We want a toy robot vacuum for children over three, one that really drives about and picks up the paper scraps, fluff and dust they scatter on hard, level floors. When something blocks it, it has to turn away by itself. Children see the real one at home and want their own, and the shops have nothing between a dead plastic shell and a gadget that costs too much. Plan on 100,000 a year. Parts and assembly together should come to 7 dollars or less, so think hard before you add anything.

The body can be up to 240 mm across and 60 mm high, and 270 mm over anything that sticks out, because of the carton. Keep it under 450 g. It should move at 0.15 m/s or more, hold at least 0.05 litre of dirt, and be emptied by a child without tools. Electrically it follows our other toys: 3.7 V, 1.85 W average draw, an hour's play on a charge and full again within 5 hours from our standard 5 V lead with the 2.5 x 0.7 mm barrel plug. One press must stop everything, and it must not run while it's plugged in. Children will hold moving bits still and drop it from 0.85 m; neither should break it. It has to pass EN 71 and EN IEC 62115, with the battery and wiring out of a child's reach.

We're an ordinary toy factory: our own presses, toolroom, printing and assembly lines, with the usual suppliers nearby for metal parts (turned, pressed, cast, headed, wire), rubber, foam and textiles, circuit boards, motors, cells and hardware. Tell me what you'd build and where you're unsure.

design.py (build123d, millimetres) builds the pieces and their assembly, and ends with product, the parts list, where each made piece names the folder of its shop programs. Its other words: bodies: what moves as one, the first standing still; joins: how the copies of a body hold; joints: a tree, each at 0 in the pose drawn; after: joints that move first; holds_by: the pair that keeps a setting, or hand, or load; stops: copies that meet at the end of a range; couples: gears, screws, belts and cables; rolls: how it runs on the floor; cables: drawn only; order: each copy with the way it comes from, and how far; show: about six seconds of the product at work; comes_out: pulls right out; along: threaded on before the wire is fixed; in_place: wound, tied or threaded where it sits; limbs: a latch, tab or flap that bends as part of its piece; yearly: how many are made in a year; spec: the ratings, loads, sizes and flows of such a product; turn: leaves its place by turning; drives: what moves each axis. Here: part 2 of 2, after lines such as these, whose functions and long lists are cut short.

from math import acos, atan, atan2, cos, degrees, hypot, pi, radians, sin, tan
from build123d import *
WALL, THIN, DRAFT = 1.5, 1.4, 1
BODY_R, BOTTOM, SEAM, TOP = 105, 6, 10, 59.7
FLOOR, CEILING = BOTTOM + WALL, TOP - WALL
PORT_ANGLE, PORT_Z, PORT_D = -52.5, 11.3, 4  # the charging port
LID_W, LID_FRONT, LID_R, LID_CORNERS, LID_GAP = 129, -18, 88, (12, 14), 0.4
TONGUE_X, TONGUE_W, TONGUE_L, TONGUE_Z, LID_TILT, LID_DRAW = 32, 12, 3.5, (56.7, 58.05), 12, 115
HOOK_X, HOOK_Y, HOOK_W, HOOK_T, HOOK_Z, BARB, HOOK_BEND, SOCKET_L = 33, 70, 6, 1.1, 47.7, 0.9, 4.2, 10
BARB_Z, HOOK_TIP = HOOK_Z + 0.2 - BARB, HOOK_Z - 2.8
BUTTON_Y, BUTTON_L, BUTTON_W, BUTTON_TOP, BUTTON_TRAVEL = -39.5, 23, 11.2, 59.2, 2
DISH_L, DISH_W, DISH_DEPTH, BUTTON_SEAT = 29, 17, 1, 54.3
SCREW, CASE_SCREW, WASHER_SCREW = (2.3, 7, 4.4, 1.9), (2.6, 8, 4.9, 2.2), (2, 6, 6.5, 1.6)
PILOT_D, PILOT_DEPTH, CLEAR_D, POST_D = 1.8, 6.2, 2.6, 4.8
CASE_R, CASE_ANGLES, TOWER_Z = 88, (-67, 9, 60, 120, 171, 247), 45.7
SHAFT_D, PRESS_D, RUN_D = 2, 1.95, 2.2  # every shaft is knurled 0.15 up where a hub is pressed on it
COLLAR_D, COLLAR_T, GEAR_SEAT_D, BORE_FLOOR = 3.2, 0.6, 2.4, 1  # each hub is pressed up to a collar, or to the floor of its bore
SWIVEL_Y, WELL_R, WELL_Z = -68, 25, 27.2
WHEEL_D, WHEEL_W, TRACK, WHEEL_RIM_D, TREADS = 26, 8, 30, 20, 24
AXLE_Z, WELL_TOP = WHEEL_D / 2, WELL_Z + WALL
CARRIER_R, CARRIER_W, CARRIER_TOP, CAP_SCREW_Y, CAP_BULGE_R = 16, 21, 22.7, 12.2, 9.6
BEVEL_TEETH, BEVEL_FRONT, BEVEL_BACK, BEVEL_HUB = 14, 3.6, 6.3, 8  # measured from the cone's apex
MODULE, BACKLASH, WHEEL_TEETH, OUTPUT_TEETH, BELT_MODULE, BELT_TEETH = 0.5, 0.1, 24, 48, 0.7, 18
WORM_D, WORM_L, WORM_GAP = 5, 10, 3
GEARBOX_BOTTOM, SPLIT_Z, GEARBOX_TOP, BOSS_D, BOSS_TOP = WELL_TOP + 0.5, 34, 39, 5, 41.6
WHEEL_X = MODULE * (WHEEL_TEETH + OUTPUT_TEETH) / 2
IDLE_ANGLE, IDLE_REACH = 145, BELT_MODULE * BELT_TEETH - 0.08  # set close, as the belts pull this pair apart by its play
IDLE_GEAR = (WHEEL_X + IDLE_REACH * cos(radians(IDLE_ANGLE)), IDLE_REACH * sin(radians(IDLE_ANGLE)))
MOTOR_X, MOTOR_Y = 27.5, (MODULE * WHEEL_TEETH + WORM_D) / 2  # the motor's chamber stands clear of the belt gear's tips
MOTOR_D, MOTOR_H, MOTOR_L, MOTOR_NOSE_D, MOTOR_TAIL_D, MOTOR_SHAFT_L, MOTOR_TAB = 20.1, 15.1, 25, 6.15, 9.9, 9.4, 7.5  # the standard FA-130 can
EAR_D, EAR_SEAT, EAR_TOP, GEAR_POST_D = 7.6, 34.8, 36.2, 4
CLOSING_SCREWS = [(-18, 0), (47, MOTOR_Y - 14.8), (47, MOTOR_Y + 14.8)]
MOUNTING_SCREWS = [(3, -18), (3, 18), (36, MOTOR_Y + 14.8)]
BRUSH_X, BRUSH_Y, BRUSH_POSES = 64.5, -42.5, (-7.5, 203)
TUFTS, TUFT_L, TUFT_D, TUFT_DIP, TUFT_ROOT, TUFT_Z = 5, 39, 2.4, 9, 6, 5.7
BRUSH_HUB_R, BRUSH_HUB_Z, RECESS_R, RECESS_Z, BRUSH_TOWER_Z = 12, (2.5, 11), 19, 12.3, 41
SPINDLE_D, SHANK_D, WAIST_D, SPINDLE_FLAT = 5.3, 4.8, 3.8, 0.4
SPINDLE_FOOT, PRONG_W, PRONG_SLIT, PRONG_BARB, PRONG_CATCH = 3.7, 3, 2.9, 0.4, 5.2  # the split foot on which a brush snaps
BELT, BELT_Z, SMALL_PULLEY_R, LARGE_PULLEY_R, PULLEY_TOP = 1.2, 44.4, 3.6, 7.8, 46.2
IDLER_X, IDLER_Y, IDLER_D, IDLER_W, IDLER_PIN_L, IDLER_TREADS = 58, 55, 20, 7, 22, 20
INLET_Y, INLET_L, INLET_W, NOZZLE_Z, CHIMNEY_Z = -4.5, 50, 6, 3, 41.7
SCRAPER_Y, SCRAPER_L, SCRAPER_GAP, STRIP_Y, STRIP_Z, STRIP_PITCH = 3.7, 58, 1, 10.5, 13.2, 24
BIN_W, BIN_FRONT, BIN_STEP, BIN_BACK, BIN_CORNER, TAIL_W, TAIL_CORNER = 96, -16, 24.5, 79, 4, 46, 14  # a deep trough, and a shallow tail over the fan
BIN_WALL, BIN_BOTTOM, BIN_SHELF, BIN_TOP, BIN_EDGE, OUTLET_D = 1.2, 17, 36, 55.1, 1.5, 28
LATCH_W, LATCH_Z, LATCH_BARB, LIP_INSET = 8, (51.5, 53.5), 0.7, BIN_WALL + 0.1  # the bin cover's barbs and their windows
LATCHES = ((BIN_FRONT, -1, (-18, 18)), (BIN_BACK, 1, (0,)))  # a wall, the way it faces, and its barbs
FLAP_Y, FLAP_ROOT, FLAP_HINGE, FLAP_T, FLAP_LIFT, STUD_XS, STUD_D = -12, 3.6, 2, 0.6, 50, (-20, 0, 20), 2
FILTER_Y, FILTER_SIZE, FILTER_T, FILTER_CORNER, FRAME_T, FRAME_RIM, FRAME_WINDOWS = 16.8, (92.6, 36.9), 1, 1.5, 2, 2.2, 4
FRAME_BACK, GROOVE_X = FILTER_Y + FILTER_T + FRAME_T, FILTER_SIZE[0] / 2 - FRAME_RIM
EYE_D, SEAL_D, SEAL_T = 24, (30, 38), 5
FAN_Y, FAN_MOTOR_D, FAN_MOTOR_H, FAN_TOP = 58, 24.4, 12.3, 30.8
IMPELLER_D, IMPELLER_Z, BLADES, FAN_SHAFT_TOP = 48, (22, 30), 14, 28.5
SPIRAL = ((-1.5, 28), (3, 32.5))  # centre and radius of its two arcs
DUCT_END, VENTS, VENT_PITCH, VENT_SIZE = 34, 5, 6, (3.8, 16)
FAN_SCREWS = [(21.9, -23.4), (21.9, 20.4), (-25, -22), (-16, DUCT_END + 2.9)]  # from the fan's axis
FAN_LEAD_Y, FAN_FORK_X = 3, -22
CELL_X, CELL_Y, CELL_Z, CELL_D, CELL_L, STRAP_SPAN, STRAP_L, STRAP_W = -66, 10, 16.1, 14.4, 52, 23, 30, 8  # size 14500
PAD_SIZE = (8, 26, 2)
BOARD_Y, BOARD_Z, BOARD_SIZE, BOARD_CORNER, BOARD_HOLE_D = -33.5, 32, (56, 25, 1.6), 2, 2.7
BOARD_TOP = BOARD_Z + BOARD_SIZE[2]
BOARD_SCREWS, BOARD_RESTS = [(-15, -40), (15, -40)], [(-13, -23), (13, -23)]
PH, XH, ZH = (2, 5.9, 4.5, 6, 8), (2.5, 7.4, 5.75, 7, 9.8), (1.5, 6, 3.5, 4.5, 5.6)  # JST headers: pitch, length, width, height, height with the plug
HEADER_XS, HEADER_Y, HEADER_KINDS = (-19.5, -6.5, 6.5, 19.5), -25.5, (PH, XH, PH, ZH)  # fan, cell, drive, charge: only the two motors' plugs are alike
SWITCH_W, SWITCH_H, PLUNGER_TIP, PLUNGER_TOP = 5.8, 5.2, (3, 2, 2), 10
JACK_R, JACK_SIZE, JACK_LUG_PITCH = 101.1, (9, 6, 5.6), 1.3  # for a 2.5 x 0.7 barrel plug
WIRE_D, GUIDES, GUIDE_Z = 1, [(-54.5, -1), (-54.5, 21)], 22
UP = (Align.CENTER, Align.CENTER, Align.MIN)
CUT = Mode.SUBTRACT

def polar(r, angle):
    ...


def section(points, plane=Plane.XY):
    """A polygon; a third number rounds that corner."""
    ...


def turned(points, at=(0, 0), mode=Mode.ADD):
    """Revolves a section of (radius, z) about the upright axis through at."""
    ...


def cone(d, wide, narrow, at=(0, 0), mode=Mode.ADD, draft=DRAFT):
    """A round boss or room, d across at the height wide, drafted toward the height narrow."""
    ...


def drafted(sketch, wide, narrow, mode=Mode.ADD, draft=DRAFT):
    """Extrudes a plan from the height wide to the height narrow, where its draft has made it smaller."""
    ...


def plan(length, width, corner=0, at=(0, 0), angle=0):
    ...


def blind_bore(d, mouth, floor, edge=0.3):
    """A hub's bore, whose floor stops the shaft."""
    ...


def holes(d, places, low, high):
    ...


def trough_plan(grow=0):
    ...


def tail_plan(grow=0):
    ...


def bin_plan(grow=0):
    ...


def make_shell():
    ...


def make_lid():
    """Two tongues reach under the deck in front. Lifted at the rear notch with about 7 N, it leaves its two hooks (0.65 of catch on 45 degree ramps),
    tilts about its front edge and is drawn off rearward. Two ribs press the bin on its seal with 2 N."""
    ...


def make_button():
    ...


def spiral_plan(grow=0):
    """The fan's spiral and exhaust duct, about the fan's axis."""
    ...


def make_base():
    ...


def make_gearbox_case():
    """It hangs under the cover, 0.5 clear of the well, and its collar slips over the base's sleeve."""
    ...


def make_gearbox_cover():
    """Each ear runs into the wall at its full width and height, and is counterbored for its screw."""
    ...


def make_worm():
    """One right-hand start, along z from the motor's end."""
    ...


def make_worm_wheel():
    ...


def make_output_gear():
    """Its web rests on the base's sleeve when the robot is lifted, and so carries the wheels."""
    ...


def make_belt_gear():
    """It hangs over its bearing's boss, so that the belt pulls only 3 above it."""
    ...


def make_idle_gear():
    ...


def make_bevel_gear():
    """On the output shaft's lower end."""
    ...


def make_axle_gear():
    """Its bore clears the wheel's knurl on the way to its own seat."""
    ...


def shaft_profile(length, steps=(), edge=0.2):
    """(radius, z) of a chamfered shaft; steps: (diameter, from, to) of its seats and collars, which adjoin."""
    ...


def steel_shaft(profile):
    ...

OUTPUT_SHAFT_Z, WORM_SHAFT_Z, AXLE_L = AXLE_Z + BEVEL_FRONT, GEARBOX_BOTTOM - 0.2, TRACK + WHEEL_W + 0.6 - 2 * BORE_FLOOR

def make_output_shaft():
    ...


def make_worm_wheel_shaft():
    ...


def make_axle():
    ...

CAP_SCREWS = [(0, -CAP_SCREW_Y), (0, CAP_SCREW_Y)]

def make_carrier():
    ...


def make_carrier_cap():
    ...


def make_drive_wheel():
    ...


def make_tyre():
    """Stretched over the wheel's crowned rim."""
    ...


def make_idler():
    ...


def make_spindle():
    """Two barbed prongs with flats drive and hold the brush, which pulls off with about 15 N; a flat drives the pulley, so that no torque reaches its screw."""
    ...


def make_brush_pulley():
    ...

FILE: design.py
def tuft_place(k):
    """A tuft's root in its hub; its z runs along the bristles."""
    return Rot(0, 0, 360 * k / TUFTS) * Pos(TUFT_ROOT, 0, TUFT_Z) * Rot(0, 90 + TUFT_DIP, 0)


def hub_socket(grow=0):
    with BuildSketch() as sketch:
        Circle(SPINDLE_D / 2 + 0.05 + grow)
        Rectangle(PRONG_W + 0.2 + 2 * grow, 2 * SPINDLE_D, mode=Mode.INTERSECT)
    return sketch.sketch


def barb_windows():
    """Two narrow windows in a brush hub's underside, whose roofs catch the spindle's barbs."""
    low, r = BRUSH_HUB_Z[0], SPINDLE_D / 2 + 0.05
    with BuildPart() as windows:
        turned([(r, low), (r + 1.2, low), (r + 1.15, PRONG_CATCH - 1.15), (r, PRONG_CATCH)])
        drafted(plan(PRONG_W + 0.4, 2 * BRUSH_HUB_R), low, PRONG_CATCH, Mode.INTERSECT)
    return windows.part


def make_brush_hub(drilled=True):
    """Its socket is flared above and closed below, so it goes on one way only."""
    (low, high), r = BRUSH_HUB_Z, BRUSH_HUB_R
    with BuildPart() as hub:
        turned([(0, low), (r - 0.2, low, 1), (r, high - 1.5), (r - WALL, high - 1.5), (r - WALL - 0.15, low + WALL), (4.7, low + WALL), (4.4, high), (0, high)])
        for k in range(TUFTS):
            drafted(plan(8, 4, at=polar(7, 360 * k / TUFTS), angle=360 * k / TUFTS), low + WALL, TUFT_Z + 2.1)
        extrude(hub_socket().moved(Location((0, 0, SPINDLE_FOOT - 0.2))), high, mode=CUT)
        drafted(hub_socket(0.8), high, high - 0.8, CUT, 45)
        add(barb_windows(), mode=CUT)
        if drilled:
            with BuildPart(mode=Mode.PRIVATE) as hole:
                turned([(0, -0.7), (TUFT_D / 2, 0), (TUFT_D / 2, r), (0, r)])
            add([hole.part.moved(tuft_place(k)) for k in range(TUFTS)], mode=CUT)
    return hub.part


def make_tuft():
    r, root, split_at = TUFT_D / 2 + 0.045, BRUSH_HUB_R - TUFT_ROOT + 0.5, 24
    lift = TUFT_L * sin(radians(TUFT_DIP)) - TUFT_Z + 1.3
    with BuildPart() as tuft:
        Cylinder(r, root, align=UP)
        with BuildSketch(Plane.XY.offset(root)):
            Circle(r)
        with BuildSketch(Plane.XY.offset(split_at)), Locations((-lift / 3, 0)):
            Ellipse(1.35, 2.5)
        loft()
        for x, count in ((0, 5), (0.72, 4), (-0.72, 4)):
            for k in range(count):
                y = (k - (count - 1) / 2) * (0.88 if x == 0 else 0.8)
                start, end = Vector(x - lift / 3, y, split_at - 0.3), Vector(1.2 * x - lift, 1.5 * y, TUFT_L - 0.9 * (k % 2))
                with Locations(Plane(start, z_dir=end - start)):
                    Cylinder(0.36, (end - start).length, align=UP)
    return tuft.part


def belt(gear, side):
    """A square rubber belt, stretched by an eighth, from a gear's pulley (the origin) along +x to a brush."""
    span = hypot(side * BRUSH_X - gear[0], BRUSH_Y - SWIVEL_Y - gear[1])
    angle = degrees(acos((SMALL_PULLEY_R - LARGE_PULLEY_R) / span))
    with BuildPart() as band:
        with BuildSketch():
            for grow, mode in ((BELT, Mode.ADD), (0, CUT)):
                (ax, ay), (bx, by) = polar(SMALL_PULLEY_R + grow, angle), polar(LARGE_PULLEY_R + grow, angle)
                with BuildLine():
                    ThreePointArc((ax, ay), (-SMALL_PULLEY_R - grow, 0), (ax, -ay))
                    Line((ax, -ay), (span + bx, -by))
                    ThreePointArc((span + bx, -by), (span + LARGE_PULLEY_R + grow, 0), (span + bx, by))
                    Line((span + bx, by), (ax, ay))
                make_face(mode=mode)
        extrude(amount=BELT / 2, both=True)
    return band.part


def belt_place(gear, side):
    x, y = gear[0], SWIVEL_Y + gear[1]
    return Pos(x, y, BELT_Z) * Rot(0, 0, degrees(atan2(BRUSH_Y - y, side * BRUSH_X - x)))


def make_short_belt():
    return belt((WHEEL_X, 0), 1)


def make_long_belt():
    return belt(IDLE_GEAR, -1)


# ---- Air path
SCRAPER_SECTION = [(-0.45, SCRAPER_GAP), (0.45, SCRAPER_GAP), (0.65, FLOOR), (3.4, FLOOR), (3.4, FLOOR + WALL), (-1.2, FLOOR + WALL), (-1.2, FLOOR), (-0.65, FLOOR)]


def make_scraper():
    """A soft blade behind the inlet, hung by its flange. It stays clear of the floor, as its drag would swing the carrier."""
    with BuildPart() as scraper:
        extrude(section(SCRAPER_SECTION, Plane.YZ), SCRAPER_L / 2, both=True)
    return scraper.part


STRIP_SCREWS = [(k * STRIP_PITCH, STRIP_Y) for k in (-1, 0, 1)]


def make_clamp_strip():
    """An upturned tray whose front wall squeezes the scraper's flange."""
    low, width = FLOOR + WALL - 0.3, 12
    middle = (0, SCRAPER_Y - 1.1 + width / 2)
    with BuildPart() as strip:
        drafted(plan(SCRAPER_L + 4, width, 2, middle), low, STRIP_Z + WALL)
        drafted(plan(SCRAPER_L + 4 - 2 * THIN, width - 2 * THIN, 0.6, middle), low, STRIP_Z, CUT)
        holes(CLEAR_D, STRIP_SCREWS, low, TOP)
    return strip.part


def grille(d, low, high, at=(0, 0), hub=9, bars=8):
    """A round opening crossed by swept bars."""
    with BuildSketch(Plane.XY.offset(low)) as windows:
        with Locations(at):
            Circle(d / 2)
            Circle(hub / 2, mode=CUT)
            with PolarLocations(hub / 4, bars):
                Rectangle(1.3, d / 2, align=(Align.CENTER, Align.MIN), mode=CUT)
    extrude(windows.sketch, high - low, dir=(0, 0, 1), mode=CUT)


def thumb_notch():
    """Bares the cover's edge at the bin's front rim."""
    with BuildPart() as notch:
        drafted(plan(16, 2 * BIN_WALL, at=(0, BIN_FRONT + BIN_WALL / 2)), BIN_TOP, BIN_TOP - 1.5, draft=5)
    return notch.part


def band(x, front, back):
    """A plan from -x to x and from front to back."""
    return plan(2 * x, back - front, at=(0, (front + back) / 2))


def make_bin():
    """Its nozzle reaches down through the base and rises inside as a chimney, which the flap closes. The dirt stays in the 0.09 litre before the
    upright filter and falls off it; the clean air goes on through the tail to the fan."""
    floor, inlet, chimney = BIN_BOTTOM + BIN_WALL, (0, INLET_Y), INLET_L / 2 + 1.7
    with BuildPart() as box:
        for inset, mode in ((0, Mode.ADD), (BIN_WALL, CUT)):
            with BuildPart(mode=mode) as trough:
                drafted(trough_plan(-inset), BIN_TOP, BIN_BOTTOM + inset, draft=0.6)
                chamfer(trough.faces().sort_by(Axis.Z)[0].edges(), BIN_EDGE - 0.6 * inset)
            drafted(tail_plan(-inset), BIN_TOP, BIN_SHELF + inset, mode, 0.6)
        cone(OUTLET_D, BIN_SHELF + BIN_WALL, BIN_SHELF, (0, FAN_Y), CUT, 3)
        # nozzle and chimney; the ledge before it, cored from below, takes the flap's studs
        with BuildPart() as nozzle:
            drafted(plan(INLET_L + 3.1, INLET_W + 3.1, 3, inlet), BIN_BOTTOM, NOZZLE_Z, draft=0.6)
            chamfer(nozzle.faces().sort_by(Axis.Z)[0].edges(), 0.7)
        front, back = BIN_FRONT + 0.8, INLET_Y + INLET_W / 2 + 1.6
        drafted(section([(-chimney, front), (chimney, front), (chimney, back, 3), (-chimney, back, 3)]), floor, CHIMNEY_Z, draft=0.6)
        drafted(plan(INLET_L + 0.6, INLET_W + 0.4, 1.8, inlet), CHIMNEY_Z, NOZZLE_Z, CUT, 0.6)
        drafted(band(chimney - 1.4, BIN_FRONT + 2.2, INLET_Y - INLET_W / 2 - 1.7), BIN_BOTTOM, CHIMNEY_Z - BIN_WALL, CUT, 0.6)
        holes(STUD_D, [(x, FLAP_Y) for x in STUD_XS], CHIMNEY_Z - BIN_WALL, CHIMNEY_Z)
        # the filter slides down between two ribs on each side, which pinch its felt, and stands before a sill
        with BuildPart():
            drafted(band(BIN_W, FILTER_Y - 1.45, FILTER_Y + 0.15), floor, BIN_TOP - 2, draft=0.55)
            drafted(band(BIN_W, FRAME_BACK, FRAME_BACK + 1.6), floor, BIN_TOP, draft=0.55)
            drafted(band(GROOVE_X + 0.3, 0, BIN_STEP), BIN_TOP, floor + FRAME_RIM, CUT, 0.6)
            drafted(band(GROOVE_X, 0, FRAME_BACK - 1), floor + FRAME_RIM, floor, CUT, 0.6)
            drafted(trough_plan(-BIN_WALL / 2), BIN_TOP, floor, Mode.INTERSECT, 0.6)
        # windows for the cover's barbs, which its lip closes from behind
        with Locations([(x, y - way * BIN_WALL / 2, LATCH_Z[0]) for y, way, xs in LATCHES for x in xs]):
            Box(LATCH_W + 1, 2 * BIN_WALL, LATCH_Z[1] - LATCH_Z[0], align=UP, mode=CUT)
        add(thumb_notch(), mode=CUT)
    return box.part


def make_flap():
    """Soft silicone on two narrow hinges: about 25 Pa lift it, and it falls shut when the fan stops. Three barbed studs button it to the bin's ledge."""
    root, back, half = FLAP_Y + FLAP_ROOT / 2, INLET_Y + INLET_W / 2 + 1.2, INLET_L / 2 + 1.3
    r, under = STUD_D / 2, CHIMNEY_Z - BIN_WALL
    with BuildPart() as flap:
        drafted(plan(2 * STUD_XS[-1] + 5, FLAP_ROOT, 1, (0, FLAP_Y)), CHIMNEY_Z, CHIMNEY_Z + 1.2)
        drafted(plan(2 * half, back - root - FLAP_HINGE, 1, (0, (root + FLAP_HINGE + back) / 2)), CHIMNEY_Z, CHIMNEY_Z + FLAP_T)
        for side in (1, -1):
            drafted(plan(2.2, FLAP_HINGE + 1, at=(side * INLET_L / 4, root + FLAP_HINGE / 2)), CHIMNEY_Z, CHIMNEY_Z + 0.5)
        for x in STUD_XS:
            turned([(0, CHIMNEY_Z), (r, CHIMNEY_Z), (r, under), (r + 0.4, under), (r + 0.4, under - 0.3), (r - 0.3, under - 1.8), (0, under - 1.8)], (x, FLAP_Y))
    return flap.part


def make_bin_cover():
    """Three barbs snap into the bin's walls; the tall front wall gives way first. The lip is broken for the filter, whose frame leans on a rib."""
    low, high = LATCH_Z
    with BuildPart() as cover:
        drafted(bin_plan(), BIN_TOP, BIN_TOP + BIN_WALL)
        with BuildPart():
            drafted(bin_plan(-LIP_INSET), BIN_TOP, low - 0.8, draft=0.6)
            drafted(bin_plan(-LIP_INSET - 1), low - 0.8, BIN_TOP, CUT)
            drafted(band(BIN_W, FILTER_Y - 1.6, FRAME_BACK + 1.8), low - 0.8, BIN_TOP, CUT)
        drafted(band(GROOVE_X - 0.2, FRAME_BACK + 0.2, FRAME_BACK + 1.2), BIN_TOP, BIN_TOP - 1.6)
        barb = [(-0.2, high + 0.25), (LATCH_BARB, high + 0.05 - LATCH_BARB), (LATCH_BARB, high - 0.15 - LATCH_BARB), (-0.2, low - 0.4)]
        for y, way, xs in LATCHES:
            for x in xs:
                extrude(section([(y + way * (out - LIP_INSET), z) for out, z in barb], Plane.YZ.offset(x)), LATCH_W / 2, both=True)
    return cover.part


def make_filter():
    with BuildPart() as cloth:
        extrude(plan(*FILTER_SIZE, FILTER_CORNER), FILTER_T)
    return cloth.part


def make_filter_frame():
    """The felt is glued to its face, and the suction presses it there; the four windows leave 27 cm2 open."""
    (length, height), bar = FILTER_SIZE, 1.2
    pitch = (length - 2 * FRAME_RIM + bar) / FRAME_WINDOWS
    with BuildPart() as frame:
        drafted(plan(length, height - 0.2, FILTER_CORNER), 0, FRAME_T)
        for k in range(FRAME_WINDOWS):
            drafted(plan(pitch - bar, height - 2 * FRAME_RIM, 1, ((k - (FRAME_WINDOWS - 1) / 2) * pitch, 0)), FRAME_T, 0, CUT)
    return frame.part


def make_seal():
    """Soft semi-closed-cell EPDM foam, squeezed from 5 to 3.7 at 4 kPa."""
    with BuildPart() as seal:
        Cylinder(SEAL_D[1] / 2, SEAL_T, align=UP)
        Cylinder(SEAL_D[0] / 2, SEAL_T, align=UP, mode=CUT)
    return seal.part


def make_fan_cover():
    top = FAN_TOP + WALL
    with BuildPart() as cover:
        with BuildSketch(Plane.XY.offset(FAN_TOP)):
            add(spiral_plan(WALL))
            with Locations(FAN_SCREWS):
                Circle(3.2)
        extrude(amount=WALL)
        with BuildPart():
            drafted(spiral_plan(-0.15), FAN_TOP, FAN_TOP - 1, draft=3)
            drafted(spiral_plan(-1.25), FAN_TOP - 1, FAN_TOP, CUT, 3)
            drafted(plan(6, 6, at=(-SPIRAL[1][1], FAN_LEAD_Y)), FAN_TOP - 1, FAN_TOP, CUT)
        # a ring locates the seal; the guard's bars run out to it as ribs, and pass no rod of 6
        cone(SEAL_D[0] - 0.2, top, top + 1.2, draft=8)
        grille(SEAL_D[0] - 3, top, top + 1.2)
        grille(EYE_D, FAN_TOP, top)
        holes(CLEAR_D, FAN_SCREWS, FAN_TOP, top)
    return cover.part


def make_impeller():
    """Turns clockwise seen from above; its blades curve backward."""
    (low, high), r = IMPELLER_Z, IMPELLER_D / 2
    with BuildSketch() as blade:
        with BuildLine():
            spine = ThreePointArc(polar(EYE_D / 2, 0), polar(18, 14), polar(r - 1, 26), mode=Mode.PRIVATE)
        SlotArc(spine, 1.1)
    with BuildPart() as impeller:
        turned([(0, low), (r, low), (r, low + 1.2), (4.5, low + 1.2), (2.4, low + 3), (2.2, FAN_SHAFT_TOP + BORE_FLOOR), (0, FAN_SHAFT_TOP + BORE_FLOOR)])
        for k in range(BLADES):
            drafted(blade.sketch.rotate(Axis.Z, 360 * k / BLADES), low + 1.2, high)
        blind_bore(PRESS_D, low, FAN_SHAFT_TOP)
    return impeller.part


# ---- Electrics
def strap_arch():
    with BuildPart() as arch:
        Cylinder(CELL_D / 2, STRAP_W + 2, rotation=(90, 0, 0))
    return arch.part


def make_cell_strap():
    with BuildPart() as strap:
        Cylinder(CELL_D / 2 + THIN, STRAP_W, rotation=(90, 0, 0))
        Box(2 * STRAP_SPAN, STRAP_W, WALL, align=UP)
        drafted(plan(STRAP_L, STRAP_W, 2), 0, CELL_D, Mode.INTERSECT)
        add(strap_arch(), mode=CUT)
        holes(CLEAR_D, [(-STRAP_SPAN / 2, 0), (STRAP_SPAN / 2, 0)], 0, CELL_D)
    return strap.part


def make_cell_pad():
    with BuildPart() as pad:
        extrude(plan(*PAD_SIZE[:2], 1), PAD_SIZE[2])
    return pad.part


def make_board():
    with BuildPart() as board:
        extrude(plan(*BOARD_SIZE[:2], BOARD_CORNER), BOARD_SIZE[2])
        holes(BOARD_HOLE_D, [(x, y - BOARD_Y) for x, y in BOARD_SCREWS], 0, BOARD_SIZE[2])
    return board.part


# ---- Bought parts
def tapping_screw(d, length, head, height):
    with BuildPart() as screw:
        turned([(0, -length), (0.1 * d, -length), (d / 2, 0.8 * d - length), (d / 2, 0), (head / 2, 0), (head / 2, 0.55 * height), (head / 3, height), (0, height)])
        with Locations((0, 0, height)):
            for angle in (0, 90):
                Box(d, 0.5, height, rotation=(0, 0, angle), mode=CUT)
    return screw.part


def make_screw():
    return tapping_screw(*SCREW)


def make_case_screw():
    return tapping_screw(*CASE_SCREW)


def make_washer_screw():
    return tapping_screw(*WASHER_SCREW)


def make_idler_pin():
    return steel_shaft(shaft_profile(IDLER_PIN_L))


def make_drive_motor():
    with BuildPart() as motor:
        with BuildSketch():
            Circle(MOTOR_D / 2)
            Rectangle(MOTOR_H, MOTOR_D + 1, mode=Mode.INTERSECT)
        extrude(amount=-MOTOR_L)
        Cylinder(MOTOR_NOSE_D / 2, 1.7, align=UP)
        with Locations((0, 0, -MOTOR_L - 2.3)):
            Cylinder(MOTOR_TAIL_D / 2, 2.3, align=UP)
        with Locations([(0, way * MOTOR_TAB, -MOTOR_L - 4) for way in (1, -1)]):
            Box(0.4, 1.8, 4, align=UP)
        holes(SHAFT_D + 0.06, [(0, 0)], -MOTOR_L, 2)
    return motor.part


def make_drive_rotor():
    with BuildPart() as rotor, Locations((0, 0, -MOTOR_L)):
        Cylinder(SHAFT_D / 2, MOTOR_L + MOTOR_SHAFT_L, align=UP)
    return rotor.part


def make_fan_motor():
    r = FAN_MOTOR_D / 2
    with BuildPart() as motor:
        turned([(0, 0), (r - 0.3, 0), (r, 0.3), (r, FAN_MOTOR_H, 0.4), (3.1, FAN_MOTOR_H), (3.1, FAN_MOTOR_H + 0.7), (0, FAN_MOTOR_H + 0.7)])
        with Locations([(-r - 0.8, way * 1.3, 3.5) for way in (1, -1)]):
            Box(3, 1.2, 0.4)
        holes(SHAFT_D + 0.06, [(0, 0)], 1, FAN_MOTOR_H + 1)
    return motor.part


def make_fan_rotor():
    with BuildPart() as rotor, Locations((0, 0, 1)):
        Cylinder(SHAFT_D / 2, FAN_SHAFT_TOP - FLOOR - 1, align=UP)
    return rotor.part


def make_cell():
    with BuildPart() as cell:
        Cylinder(CELL_D / 2, CELL_L)
        fillet(cell.edges().filter_by(GeomType.CIRCLE), 0.8)
    return cell.part


def make_switch():
    with BuildPart() as switch:
        Box(SWITCH_W, SWITCH_W, SWITCH_H, align=UP)
        with Locations((0, 0, 1)):
            Box(3.5, 3.5, SWITCH_H, align=UP, mode=CUT)
    return switch.part


def make_plunger():
    shoulder = PLUNGER_TOP - PLUNGER_TIP[2]
    with BuildPart() as plunger:
        with Locations((0, 0, 1 + BUTTON_TRAVEL)):
            Box(3.4, 3.4, shoulder - 1 - BUTTON_TRAVEL, align=UP)
        with Locations((0, 0, shoulder)):
            Box(*PLUNGER_TIP, align=UP)
    return plunger.part

def jst_header(kind):
    _, length, width, height, _ = kind
    with BuildPart() as header:
        Box(length, width, height, align=UP)
        with Locations((0, 0, 1.5)):
            Box(length - 1.2, width - 1.2, height, align=UP, mode=CUT)
        with Locations((0, -width / 2, 2.5)):
            Box(1.1, 2, height, align=UP, mode=CUT)
    return header.part


def jst_plug(kind):
    _, length, width, height, top = kind
    with BuildPart() as plug:
        with Locations((0, 0, 1.5)):
            Box(length - 1.16, width - 1.16, height - 1.5, align=UP)
        with Locations((0, 0, height)):
            Box(length - 0.1, width - 0.1, top - height, align=UP)
        with Locations((0, 0.45 - width / 2, 2.7)):
            Box(0.9, 0.8, height - 2.7, align=UP)
    return plug.part


def make_header():
    return jst_header(PH)


def make_plug():
    return jst_plug(PH)


def make_cell_header():
    return jst_header(XH)


def make_cell_plug():
    return jst_plug(XH)


def make_charge_header():
    return jst_header(ZH)


def make_charge_plug():
    return jst_plug(ZH)


def make_charging_socket():
    """Its mouth points to +x from the front face at the origin. The third lug lies on the sleeve's until a plug goes in."""
    length, width, height = JACK_SIZE
    with BuildPart() as jack:
        Box(length, width, height, align=(Align.MAX, Align.CENTER, Align.CENTER))
        with BuildSketch(Plane.YZ):
            Circle(PORT_D / 2 - 0.1)
        extrude(amount=2.9)
        with BuildSketch(Plane.YZ.offset(2.9)):
            Circle(1.35)
            Circle(0.33, mode=CUT)
        extrude(amount=-8, mode=CUT)
        with Locations([(-length - 1.5, way * JACK_LUG_PITCH, 0) for way in (1, 0, -1)]):
            Box(3, 0.4, 1)
    return jack.part


SWIVEL, FAN = Pos(0, SWIVEL_Y), Pos(0, FAN_Y)
APEX, ALONG_X, FLIP = Pos(0, SWIVEL_Y, AXLE_Z), Rot(0, 90, 0), Rot(180, 0, 0)
MOTOR = Pos(MOTOR_X, SWIVEL_Y + MOTOR_Y, SPLIT_Z) * Rot(0, -90, 0)
BRUSHES = [Pos(side * BRUSH_X, BRUSH_Y) * Rot(0, 0, pose) for side, pose in zip((1, -1), BRUSH_POSES)]
IDLERS = [Pos(side * IDLER_X, IDLER_Y, IDLER_D / 2) * ALONG_X for side in (1, -1)]
WHEELS = [APEX * Pos(side * TRACK / 2, 0) * Rot(0, side * 90, 0) for side in (1, -1)]
HEADERS = [Pos(x, HEADER_Y, BOARD_TOP) for x in HEADER_XS]
SWITCH = Pos(0, BUTTON_Y, BOARD_TOP)
FILTER = Pos(0, FILTER_Y, BIN_TOP - FILTER_SIZE[1] / 2) * Rot(-90, 0, 0)
JACK = Rot(0, 0, PORT_ANGLE) * Pos(JACK_R, 0, PORT_Z)
WASHER_SCREW_PLACES = [SWIVEL * Pos(*IDLE_GEAR, PULLEY_TOP + 0.2), *(place * Pos(0, 0, PULLEY_TOP) for place in BRUSHES)]
SCREW_PLACES = {
    "gearbox": [SWIVEL * Pos(*at, EAR_TOP) for at in CLOSING_SCREWS],
    "mounting": [SWIVEL * Pos(*at, EAR_TOP) for at in MOUNTING_SCREWS],
    "cap": [SWIVEL * Pos(*at, AXLE_Z - WALL) * FLIP for at in CAP_SCREWS],
    "strip": [Pos(*at, STRIP_Z + WALL) for at in STRIP_SCREWS],
    "fan": [FAN * Pos(*at, FAN_TOP + WALL) for at in FAN_SCREWS],
    "strap": [Pos(CELL_X + way * STRAP_SPAN / 2, CELL_Y, CELL_Z + WALL) for way in (1, -1)],
    "board": [Pos(*at, BOARD_TOP) for at in BOARD_SCREWS],
}

if __name__ == "__main__":
    screw, case_screw, wheel, tyre, idler, pin = make_screw(), make_case_screw(), make_drive_wheel(), make_tyre(), make_idler(), make_idler_pin()
    spindle, pulley, hub, tuft, header, plug, washer_screw = make_spindle(), make_brush_pulley(), make_brush_hub(), make_tuft(), make_header(), make_plug(), make_washer_screw()
    assembly = Compound(children=[
        Pos() * make_base(),  # Base-1
        Pos() * make_shell(),  # Shell-1
        Pos() * make_lid(),  # Lid-1
        Pos(0, BUTTON_Y) * make_button(),  # Button-1
        SWIVEL * make_gearbox_case(),  # Gearbox case-1
        SWIVEL * make_gearbox_cover(),  # Gearbox cover-1
        MOTOR * make_drive_motor(),  # Drive motor-1
        MOTOR * make_drive_rotor(),  # Drive rotor-1
        MOTOR * Pos(0, 0, WORM_GAP) * Rot(0, 0, -90) * make_worm(),  # Worm-1
        SWIVEL * Pos(WHEEL_X, 0) * make_worm_wheel(),  # Worm wheel-1
        SWIVEL * Pos(WHEEL_X, 0, WORM_SHAFT_Z) * make_worm_wheel_shaft(),  # Worm wheel shaft-1
        SWIVEL * Pos(WHEEL_X, 0) * Rot(0, 0, IDLE_ANGLE) * make_belt_gear(),  # Belt gear-1
        SWIVEL * Pos(*IDLE_GEAR) * Rot(0, 0, IDLE_ANGLE + 180 / BELT_TEETH) * make_idle_gear(),  # Idle gear-1
        *[place * washer_screw for place in WASHER_SCREW_PLACES],  # Washer screw
        SWIVEL * Rot(0, 0, 180 / OUTPUT_TEETH) * make_output_gear(),  # Output gear-1
        SWIVEL * Pos(0, 0, OUTPUT_SHAFT_Z) * make_output_shaft(),  # Output shaft-1
        APEX * make_bevel_gear(),  # Bevel gear-1
        APEX * Rot(0, -90, 0) * Rot(0, 0, 180 / BEVEL_TEETH) * make_axle_gear(),  # Axle gear-1
        SWIVEL * make_carrier(),  # Carrier-1
        SWIVEL * make_carrier_cap(),  # Carrier cap-1
        APEX * ALONG_X * Pos(0, 0, -AXLE_L / 2) * make_axle(),  # Axle-1
        *[place * wheel for place in WHEELS],  # Drive wheel
        *[place * tyre for place in WHEELS],  # Tyre
        *[place * idler for place in IDLERS],  # Idler
        *[place * Pos(0, 0, -IDLER_PIN_L / 2) * pin for place in IDLERS],  # Idler pin
        *[place * spindle for place in BRUSHES],  # Spindle
        *[place * pulley for place in BRUSHES],  # Brush pulley
        *[place * hub for place in BRUSHES],  # Brush hub
        *[place * tuft_place(k) * tuft for place in BRUSHES for k in range(TUFTS)],  # Tuft
        belt_place((WHEEL_X, 0), 1) * make_short_belt(),  # Short belt-1
        belt_place(IDLE_GEAR, -1) * make_long_belt(),  # Long belt-1
        Pos(0, SCRAPER_Y) * make_scraper(),  # Scraper-1
        Pos() * make_clamp_strip(),  # Clamp strip-1
        Pos() * make_bin(),  # Bin-1
        Pos() * make_bin_cover(),  # Bin cover-1
        Pos() * make_flap(),  # Flap-1
        FILTER * make_filter(),  # Filter-1
        FILTER * Pos(0, 0, FILTER_T) * make_filter_frame(),  # Filter frame-1
        FAN * Pos(0, 0, FAN_TOP + WALL) * make_seal(),  # Seal-1
        FAN * make_fan_cover(),  # Fan cover-1
        FAN * make_impeller(),  # Impeller-1
        FAN * Pos(0, 0, FLOOR) * make_fan_motor(),  # Fan motor-1
        FAN * Pos(0, 0, FLOOR) * make_fan_rotor(),  # Fan rotor-1
        Pos(CELL_X, CELL_Y, CELL_Z) * Rot(90, 0, 0) * make_cell(),  # Cell-1
        Pos(CELL_X, CELL_Y, FLOOR) * make_cell_pad(),  # Cell pad-1
        Pos(CELL_X, CELL_Y, CELL_Z) * make_cell_strap(),  # Cell strap-1
        Pos(0, BOARD_Y, BOARD_Z) * make_board(),  # Board-1
        SWITCH * make_switch(),  # Switch-1
        SWITCH * make_plunger(),  # Plunger-1
        *[place * header for place in HEADERS[::2]],  # Header
        *[place * plug for place in HEADERS[::2]],  # Plug
        HEADERS[1] * make_cell_header(),  # Cell header-1
        HEADERS[1] * make_cell_plug(),  # Cell plug-1
        HEADERS[3] * make_charge_header(),  # Charge header-1
        HEADERS[3] * make_charge_plug(),  # Charge plug-1
        JACK * make_charging_socket(),  # Charging socket-1
        *[place * screw for places in SCREW_PLACES.values() for place in places],  # Screw
        *[Pos(*polar(CASE_R, angle), TOWER_Z - WALL) * FLIP * case_screw for angle in CASE_ANGLES],  # Case screw
    ])


def copies(name, first, last=None):
    return [f"{name}-{k}" for k in range(first, (last or first) + 1)]


def one(*names):
    return [f"{name}-1" for name in names]


def made(name, material, finish):
    return {name: {"folder": name.lower().replace(" ", "_"), "material": material, "finish": finish}}


def screws(place):
    names = list(SCREW_PLACES)
    before = sum(len(SCREW_PLACES[n]) for n in names[:names.index(place)])
    return copies("Screw", before + 1, before + len(SCREW_PLACES[place]))


def tufts(k):
    return copies("Tuft", (k - 1) * TUFTS + 1, k * TUFTS)


def hinge(name, at, axis, on="frame"):
    return {"name": name, "type": "hinge", "on": on, "moves": name, "at": list(at), "axis": axis}


def put(names, way, travel):
    return {"put": names if isinstance(names, list) else [names], "from": way, "travel": travel}


def group(name, first, *steps):
    return {"group": name, "steps": [{"put": first}, *steps]}


def lead(finish, start, points, end):
    """A 26 AWG wire through its points, leaving and arriving along the given ways."""
    ways = [start, *((Vector(b) - Vector(a)).normalized() for a, b in zip(points, points[2:])), end]
    return {"d": WIRE_D, "finish": finish, "through": [["frame", list(p), [round(v, 3) for v in way]] for p, way in zip(points, ways)]}


def harness(header, route, end, colours=("red", "black")):
    """The leads from a plug, side by side; route(way) gives the points of each, and way counts half pitches from their middle."""
    pitch, *_, top = HEADER_KINDS[header]
    return [lead(f"{colour} plastic", (0, 0, 1), [(HEADER_XS[header] + way * pitch / 2, HEADER_Y, BOARD_TOP + top), *route(way)], end)
            for way, colour in zip(range(1 - len(colours), len(colours), 2), colours)]


X, Z, DOWN = [1, 0, 0], [0, 0, 1], [0, 0, -1]
BLACK, WHITE, GREY, ACETAL, STEEL = "#23252e plastic", "white plastic", "#b9bcc8 plastic", "acetal (POM)", "cold-heading steel C10C"
DRIVE_MOTOR = "DC motor 130, 3.7 V 0.9 W, 7200 rpm, knurled shaft, with 100 nF capacitor"
FAN_MOTOR = "flat DC motor 300, 3.7 V 0.8 W, 9000 rpm, knurled shaft, with 100 nF capacitor"
PUSH_SWITCH = "latching push switch 5.8 x 5.8 with return spring, 30 V 0.1 A"
TAB_X, TAB_Y = MOTOR_X + MOTOR_L + 4, SWIVEL_Y + MOTOR_Y
HOOKS_OPEN, LID_OFF = {"left hook": HOOK_BEND, "right hook": HOOK_BEND}, {"lid.turn": LID_TILT, "lid.slide": LID_DRAW}
LID_PIVOT, LID_WAY = [0, LID_FRONT, CEILING], [0, *(round(v, 4) for v in polar(1, LID_TILT))]
FLAP_AXIS_Y = FLAP_Y + (FLAP_ROOT + FLAP_HINGE) / 2
SOCKETS, PLUGS = [*copies("Header", 1, 2), *one("Cell header", "Charge header")], [*copies("Plug", 1, 2), *one("Cell plug", "Charge plug")]

product = {
    "name": "Toy vacuum cleaner",
    "yearly": 100000,
    "pieces": {
        **made("Base", "ABS", BLACK), **made("Shell", "ABS", BLACK), **made("Lid", "ABS", BLACK), **made("Button", "ABS", BLACK),
        **made("Gearbox case", "ABS", BLACK), **made("Gearbox cover", "ABS", BLACK), **made("Carrier", ACETAL, BLACK), **made("Carrier cap", "ABS", BLACK),
        **made("Worm", ACETAL, WHITE), **made("Worm wheel", "PA6", WHITE), **made("Output gear", ACETAL, WHITE), **made("Bevel gear", ACETAL, WHITE),
        **made("Axle gear", "PA6", WHITE), **made("Belt gear", ACETAL, WHITE), **made("Idle gear", "PA6", WHITE),
        **made("Worm wheel shaft", STEEL, "nickel"), **made("Output shaft", STEEL, "nickel"), **made("Axle", STEEL, "nickel"),
        **made("Drive wheel", "PP", BLACK), **made("Tyre", "TPE", "black rubber"), **made("Idler", "PP", "black plastic"),
        **made("Spindle", ACETAL, "black plastic"), **made("Brush pulley", ACETAL, BLACK), **made("Brush hub", "PP", "black plastic"),
        **made("Scraper", "TPE", WHITE), **made("Clamp strip", "ABS", BLACK), **made("Bin", "PP", GREY), **made("Bin cover", "PP", GREY),
        **made("Flap", "silicone", "white rubber"), **made("Filter", "felt", "white felt"), **made("Filter frame", "ABS", GREY), **made("Seal", "foam", "dark grey foam"),
        **made("Fan cover", "ABS", BLACK), **made("Impeller", "PP", "#dcdce4 plastic"),
        **made("Cell strap", "ABS", BLACK), **made("Cell pad", "foam", "dark grey foam"), **made("Board", "FR4", "green plastic"),
        "Drive motor": {"bought": DRIVE_MOTOR, "finish": "zinc steel", "material": "steel", "grams": 15},
        "Drive rotor": {"bought": DRIVE_MOTOR, "finish": "steel", "material": "steel", "grams": 0.9},
        "Fan motor": {"bought": FAN_MOTOR, "finish": "zinc steel", "material": "steel", "grams": 19},
        "Fan rotor": {"bought": FAN_MOTOR, "finish": "steel", "material": "steel", "grams": 0.5},
        "Cell": {"bought": "lithium cell 14500, 3.7 V 600 mAh, with protection circuit (off at 3.0 V until charged), PTC thermistor in series and two leads", "finish": "blue plastic", "grams": 17},
        "Switch": {"bought": PUSH_SWITCH, "finish": "grey plastic", "material": "PA6", "grams": 0.3},
        "Plunger": {"bought": PUSH_SWITCH, "finish": WHITE, "material": ACETAL, "grams": 0.1},
        "Header": {"bought": "JST PH header B2B-PH-K, 2 A", "finish": WHITE, "material": "PA6", "grams": 0.15},
        "Plug": {"bought": "JST PH plug PHR-2 with crimp contacts, 2 A", "finish": WHITE, "material": "PA6", "grams": 0.15},
        "Cell header": {"bought": "JST XH header B2B-XH-A, 3 A", "finish": WHITE, "material": "PA6", "grams": 0.25},
        "Cell plug": {"bought": "JST XH plug XHP-2 with crimp contacts, 3 A", "finish": WHITE, "material": "PA6", "grams": 0.25},
        "Charge header": {"bought": "JST ZH header B3B-ZR, 1 A", "finish": WHITE, "material": "PA6", "grams": 0.08},
        "Charge plug": {"bought": "JST ZH plug ZHR-3 with crimp contacts, 1 A", "finish": WHITE, "material": "PA6", "grams": 0.08},
        "Charging socket": {"bought": "DC socket 2.5 x 0.7 with break contact and three solder lugs, 5 V 0.5 A", "finish": "black plastic", "material": "PA6", "grams": 0.6},
        "Short belt": {"bought": "square rubber belt 1.2 x 1.2, 40 diameter", "finish": "white rubber", "material": "rubber", "grams": 0.25},
        "Long belt": {"bought": "square rubber belt 1.2 x 1.2, 53 diameter", "finish": "white rubber", "material": "rubber", "grams": 0.3},
        "Tuft": {"bought": "tuft of 0.18 nylon bristles, 39 long", "finish": "black plastic", "material": "PA6", "grams": 0.12},
        "Idler pin": {"bought": f"ISO2338 2x{IDLER_PIN_L}"},
        "Screw": {"bought": "TAPPING 2.3x7"},
        "Case screw": {"bought": "TAPPING 2.6x8"},
        "Washer screw": {"bought": "washer-head tapping screw 2 x 6", "finish": "zinc steel", "material": "steel", "grams": 0.3,
                       "threads": [{"male": True, "d": 2, "pitch": -0.9, "from": [0, 0, 0], "to": [0, 0, -WASHER_SCREW[1]]}]},
    },
    "bodies": {
        "frame": one("Base"),
        "swivel": one("Carrier", "Carrier cap") + screws("cap"),
        "axle": ["Axle-1", "Axle gear-1", *copies("Drive wheel", 1, 2), *copies("Tyre", 1, 2)],
        "output shaft": one("Output shaft", "Output gear", "Bevel gear"),
        "worm wheel": one("Worm wheel", "Worm wheel shaft", "Belt gear"),
        "worm": one("Drive rotor", "Worm"),
        "idle gear": one("Idle gear"),
        "left brush": [*one("Spindle", "Brush pulley", "Brush hub"), "Washer screw-2", *tufts(1)],
        "right brush": ["Spindle-2", "Brush pulley-2", "Brush hub-2", "Washer screw-3", *tufts(2)],
        "left idler": ["Idler-1"], "right idler": ["Idler-2"],
        "impeller": one("Fan rotor", "Impeller"),
        "button": one("Button", "Plunger"),
        "lid": one("Lid"),
        "bin": one("Bin", "Bin cover", "Flap", "Filter", "Filter frame"),
    },
    "joins": [
        *[[a, b, "press"] for a, b in (
            one("Worm", "Drive rotor"), one("Worm wheel", "Worm wheel shaft"), one("Belt gear", "Worm wheel shaft"), one("Output gear", "Output shaft"),
            one("Bevel gear", "Output shaft"), one("Axle gear", "Axle"), one("Impeller", "Fan rotor"), one("Charging socket", "Base"), one("Button", "Plunger"))],
        # Bin cover and brushes catch on 45 degree ramps, so that a hand pulls them off.
        *[[a, b, "snap"] for a, b in (one("Fan motor", "Base"), one("Bin cover", "Bin"), one("Flap", "Bin"))],
        *[[f"Brush hub-{k}", f"Spindle-{k}", "snap"] for k in (1, 2)],
        *[[f"Tyre-{k}", f"Drive wheel-{k}", "press"] for k in (1, 2)],
        *[[f"Drive wheel-{k}", "Axle-1", "press"] for k in (1, 2)],
        *[[f"Idler pin-{k}", "Base-1", "snap"] for k in (1, 2)],
        *[[name, f"Brush hub-{k}", "press"] for k in (1, 2) for name in tufts(k)],  # each tuft is driven in with a wire staple
        *[[name, "Board-1", "solder"] for name in ["Switch-1", *SOCKETS]],
        *[[plug, socket, "press"] for plug, socket in zip(PLUGS, SOCKETS)],  # keyed plugs, held by their friction lock
        ["Seal-1", "Fan cover-1", "glue"], ["Cell pad-1", "Base-1", "glue"], ["Filter-1", "Filter frame-1", "glue"],
    ],
    "joints": [
        # The drive motor turns the swivel too: with the body blocked, the tyres scrub at about 15 mN m (30 on a very grippy floor), and the output shaft swings the carrier.
        hinge("swivel", (0, SWIVEL_Y, CARRIER_TOP), Z),
        hinge("axle", (0, SWIVEL_Y, AXLE_Z), X, "swivel"),
        hinge("output shaft", (0, SWIVEL_Y, SPLIT_Z), Z),
        hinge("worm wheel", (WHEEL_X, SWIVEL_Y, SPLIT_Z), Z),
        hinge("worm", (MOTOR_X, SWIVEL_Y + MOTOR_Y, SPLIT_Z), X),
        hinge("idle gear", (IDLE_GEAR[0], SWIVEL_Y + IDLE_GEAR[1], BELT_Z), Z),
        hinge("left brush", (BRUSH_X, BRUSH_Y, RECESS_Z), Z),
        hinge("right brush", (-BRUSH_X, BRUSH_Y, RECESS_Z), Z),
        hinge("left idler", (IDLER_X, IDLER_Y, IDLER_D / 2), X),
        hinge("right idler", (-IDLER_X, IDLER_Y, IDLER_D / 2), X),
        hinge("impeller", (0, FAN_Y, IMPELLER_Z[0]), DOWN),
        {"name": "button", "type": "slide", "on": "frame", "moves": "button", "at": [0, BUTTON_Y, BUTTON_SEAT], "axis": DOWN, "range": [0, BUTTON_TRAVEL], "holds_by": one("Switch", "Plunger")},
        {"name": "lid", "type": "turn-slide", "on": "frame", "moves": "lid", "at": LID_PIVOT, "axis": LID_WAY, "about": X, "range": {"turn": [0, LID_TILT], "slide": [0, LID_DRAW]},
         "comes_out": True, "holds_by": "hand", "after": {**HOOKS_OPEN, "lid.turn": LID_TILT}},
        {"name": "bin", "type": "slide", "on": "frame", "moves": "bin", "at": [0, BIN_STEP, BIN_TOP], "axis": Z, "range": [0, 65], "comes_out": True, "holds_by": "hand", "after": {**HOOKS_OPEN, **LID_OFF}},
    ],
    "limbs": [
        *[{"name": name, "of": "Lid-1", "box": [[side * HOOK_X - 2, HOOK_Y - HOOK_W, HOOK_TIP - 1], [side * HOOK_X + 2, HOOK_Y + HOOK_W, CEILING - 0.1]],
           "at": [side * (HOOK_X - HOOK_T / 2), HOOK_Y, CEILING], "axis": [0, side, 0], "range": [0, HOOK_BEND]} for name, side in zip(HOOKS_OPEN, (1, -1))],
        {"name": "flap", "of": "Flap-1", "box": [[-INLET_L, FLAP_AXIS_Y, CHIMNEY_Z - 1], [INLET_L, INLET_Y + INLET_W, CHIMNEY_Z + 2]], "at": [0, FLAP_AXIS_Y, CHIMNEY_Z + FLAP_T], "axis": X, "range": [0, FLAP_LIFT]},
    ],
    "stops": [{"joint": "button", "at": 0, "between": one("Button", "Shell")}, {"joint": "button", "at": BUTTON_TRAVEL, "between": one("Plunger", "Switch")},
              {"joint": "lid.turn", "at": 0, "between": one("Lid", "Shell")}, {"joint": "bin", "at": 0, "between": one("Bin", "Base")}],
    "couples": [
        {"follows": "output shaft", "drive": "axle", "ratio": 1, "between": one("Bevel gear", "Axle gear")},
        {"follows": "worm wheel", "drive": "output shaft", "ratio": -OUTPUT_TEETH / WHEEL_TEETH, "between": one("Worm wheel", "Output gear")},
        {"follows": "worm", "drive": "worm wheel", "ratio": WHEEL_TEETH, "between": one("Worm", "Worm wheel")},
        {"follows": "idle gear", "drive": "worm wheel", "ratio": -1, "between": one("Idle gear", "Belt gear")},
        {"follows": "left brush", "drive": "worm wheel", "between": one("Brush pulley", "Belt gear"), "belt": "Short belt-1"},
        {"follows": "right brush", "drive": "idle gear", "between": ["Brush pulley-2", "Idle gear-1"], "belt": "Long belt-1"},
    ],
    "rolls": {"along": [0, -1, 0], "wheels": [["axle", "Tyre-1"], ["left idler", "Idler-1"], ["right idler", "Idler-2"]], "driven_by": "axle"},
    # The drive motor gives 0.7 mN m running and 3 mN m stalled; 48 : 1 at 45 % makes 15 and 60 mN m at 150 rpm, 0.2 m/s.
    # The brushes take up to 6 of the 15, and their belts slip when one is held. The fan draws about 1.2 litres a second at 170 Pa, of which the clean filter takes 44:
    # 4 m/s up the chimney, for the paper scraps, fluff and dust that such a toy is sold to lift.
    "drives": [
        {"joint": "axle", "by": one("Drive motor", "Drive rotor"), "rated": 0.015, "peak": 0.06, "speed": 900},
        {"joint": "impeller", "by": one("Fan motor", "Fan rotor"), "rated": 0.0005, "peak": 0.002, "speed": 54000},
    ],
    # Rails: VBUS 5 V 0.15 A, from the charging socket by the ZH plug to the linear charger U1; VBAT 3.7 V, from the cell by the XH plug and the 1.5 A fuse F1,
    # 0.5 A running and 1.8 A while both motors start. The button's latching switch SW1 drives the MOSFET Q1, which switches both motors and so is the stop.
    # A plug in the socket opens its break contact (yellow lead), and Q2 holds Q1 off, so the robot stands and charges however the switch is left; a run left to itself ends at the cell's 3.0 V cut-off.
    # Fan motor 0.22 A (0.8 stalled) and drive motor 0.28 A (1 stalled) each have a PH plug, a 0.35 A PTC fuse (F2, F3) and a freewheel diode. No lead crosses the swivel.
    "cables": [
        *harness(0, lambda w: [(-25, -24.8 + 0.7 * w, 45.2), (-38, -23.5 + 0.7 * w, 39), (-52 + 0.6 * w, -20 + 0.4 * w, 29), *((x + 0.6 * w, y, GUIDE_Z) for x, y in GUIDES),
                               (-50 + 0.7 * w, 46, 28), (-40, FAN_Y + FAN_LEAD_Y - 0.7 * w, FAN_TOP - 1.2), (-33, FAN_Y + FAN_LEAD_Y - 0.7 * w, FAN_TOP - 1.2), (-29.3, FAN_Y + 2.5 - 0.7 * w, 25),
                               (-28.5, FAN_Y + 0.7 - 0.7 * w, 15), (FAN_FORK_X, FAN_Y - 0.6 * w, FLOOR + 3.6), (-FAN_MOTOR_D / 2 - 2.3, FAN_Y - 1.3 * w, FLOOR + 3.5)], (1, 0, 0)),
        *harness(1, lambda w: [(-12, -28.6 - 0.7 * w, 47), (-28, -29.5 - 0.7 * w, 44.5), (-44, -30 - 0.7 * w, 31), (-58, -28 - 0.7 * w, 18),
                               (CELL_X - 1.5 * w, CELL_Y - CELL_L / 2 - 5, CELL_Z), (CELL_X - 1.5 * w, CELL_Y - CELL_L / 2, CELL_Z)], (0, 1, 0)),
        *harness(2, lambda w: [(12, -28.6 + 0.7 * w, 45.6), (28, -29.5 + 0.7 * w, 44.5), (46, -33 + 0.7 * w, 38), (57 + 0.7 * w, -41, SPLIT_Z - 0.8 * w),
                               (TAB_X + 4.5, TAB_Y - w * MOTOR_TAB + 4.5, SPLIT_Z - 0.8 * w), (TAB_X, TAB_Y - w * MOTOR_TAB, SPLIT_Z)], (-1, 0, 0)),
        *harness(3, lambda w: [(25, -24.8 - 0.7 * w, 43), (36, -25 - 0.7 * w, 35), (41 - 0.7 * w, -38, 22), (43 - 0.7 * w, -55, 16),
                               *(tuple((JACK * Pos(-JACK_SIZE[0] - back, -JACK_LUG_PITCH * w / 2)).position) for back in (9, 3))], (*polar(1, PORT_ANGLE), 0), ("yellow", "black", "red")),
    ],
    "order": [
        {"put": ["Base-1"]},
        group("output", ["Output shaft-1"], put("Output gear-1", Z, 12)),
        group("worm wheel", ["Worm wheel shaft-1"], put("Worm wheel-1", DOWN, 12)),
        group("drive motor", one("Drive motor", "Drive rotor"), put("Worm-1", [-1, 0, 0], 12)),
        group("gearbox", ["Gearbox case-1"], put("@output", Z, 25), put("@worm wheel", Z, 12), put("@drive motor", Z, 22), put("Gearbox cover-1", Z, 16),
              put(screws("gearbox"), Z, 20), put("Belt gear-1", Z, 10), put("Idle gear-1", Z, 10), put("Washer screw-1", Z, 10)),
        put("@gearbox", Z, 30), put(screws("mounting"), Z, 20),
        put("Carrier-1", DOWN, 25), put("Bevel gear-1", DOWN, 20),
        *[group(f"wheel {k}", [f"Drive wheel-{k}"], put(f"Tyre-{k}", X, 10)) for k in (1, 2)],
        group("axle", ["Axle-1"], put("Axle gear-1", [-1, 0, 0], 18), put("@wheel 1", X, 12), put("@wheel 2", [-1, 0, 0], 12)),
        put("@axle", DOWN, 25), put("Carrier cap-1", DOWN, 18), put(screws("cap"), DOWN, 20),
        *[step for k in (1, 2) for step in (group(f"idler {k}", [f"Idler-{k}"], put(f"Idler pin-{k}", X, 20)), put(f"@idler {k}", DOWN, 18))],
        put("Scraper-1", Z, 20), put("Clamp strip-1", Z, 12), put(screws("strip"), Z, 12),
        put(copies("Spindle", 1, 2), DOWN, 45), put(copies("Brush pulley", 1, 2), Z, 8), put(copies("Washer screw", 2, 3), Z, 10),
        {"put": ["Short belt-1"], "in_place": "wound"}, {"put": ["Long belt-1"], "in_place": "wound"},
        group("fan", one("Fan motor", "Fan rotor"), put("Impeller-1", Z, 10)),
        put("@fan", Z, 25), put("Fan cover-1", Z, 8), put(screws("fan"), Z, 10), put("Seal-1", Z, 6),
        put("Charging socket-1", Z, 10),
        group("board", ["Board-1"], put(one("Switch", "Plunger"), Z, 8), put(SOCKETS, Z, 8)),
        put("@board", Z, 15), put(screws("board"), Z, 16),
        put("Cell pad-1", Z, 12), put("Cell-1", Z, 16), put("Cell strap-1", Z, 12), put(screws("strap"), Z, 14),
        put(PLUGS, Z, 8), put("Button-1", Z, 6),
        put("Shell-1", Z, 55), put(copies("Case screw", 1, len(CASE_ANGLES)), DOWN, 50),
        group("filter", ["Filter frame-1"], put("Filter-1", [0, -1, 0], 5)),
        group("bin", ["Bin-1"], put("Flap-1", Z, 18), put("@filter", Z, 40), put("Bin cover-1", Z, 6)),
        put("@bin", Z, 60), {**put("Lid-1", LID_WAY, 20), "turn": {"at": LID_PIVOT, "axis": X, "angle": LID_TILT}},
        *[step for k in (1, 2) for step in (
            group(f"brush {k}", [f"Brush hub-{k}"], *[put(name, list(Plane(BRUSHES[k - 1] * tuft_place(n)).z_dir), 9) for n, name in enumerate(tufts(k))]),
            put(f"@brush {k}", DOWN, 10))],
    ],
    "show": [
        {"move": {"button": BUTTON_TRAVEL}, "seconds": 0.2}, {"move": {"button": BUTTON_TRAVEL / 2, "flap": FLAP_LIFT}, "seconds": 0.1},
        {"move": {"axle": 720, "impeller": 3600}, "seconds": 2, "steady": True},
        {"move": {"swivel": 360, "impeller": 5400}, "seconds": 1.2, "steady": True},
        {"move": {"axle": 1080, "impeller": 7200}, "seconds": 1, "steady": True},
        {"move": {"button": BUTTON_TRAVEL}, "seconds": 0.1}, {"move": {"button": 0, "flap": 0}, "seconds": 0.2},
        {"move": HOOKS_OPEN, "seconds": 0.1}, {"move": {"lid.turn": LID_TILT}, "seconds": 0.3}, {"move": {"lid.slide": LID_DRAW}, "seconds": 0.5}, {"move": {"bin": 65}, "seconds": 0.7},
    ],
    "spec": {"grams": 355, "size": [None, 2 * BODY_R, TOP], "volts": 3.7, "watts": 1.85, "run_hours": 1,
             "flows": [{"of": "air", "bar": 0.002, "in": [0, INLET_Y, NOZZLE_Z + 1], "out": [-SPIRAL[1][1] / 2, FAN_Y + DUCT_END - 10, FLOOR], "open": {"flap": FLAP_LIFT}, "bore": 3}]},
}
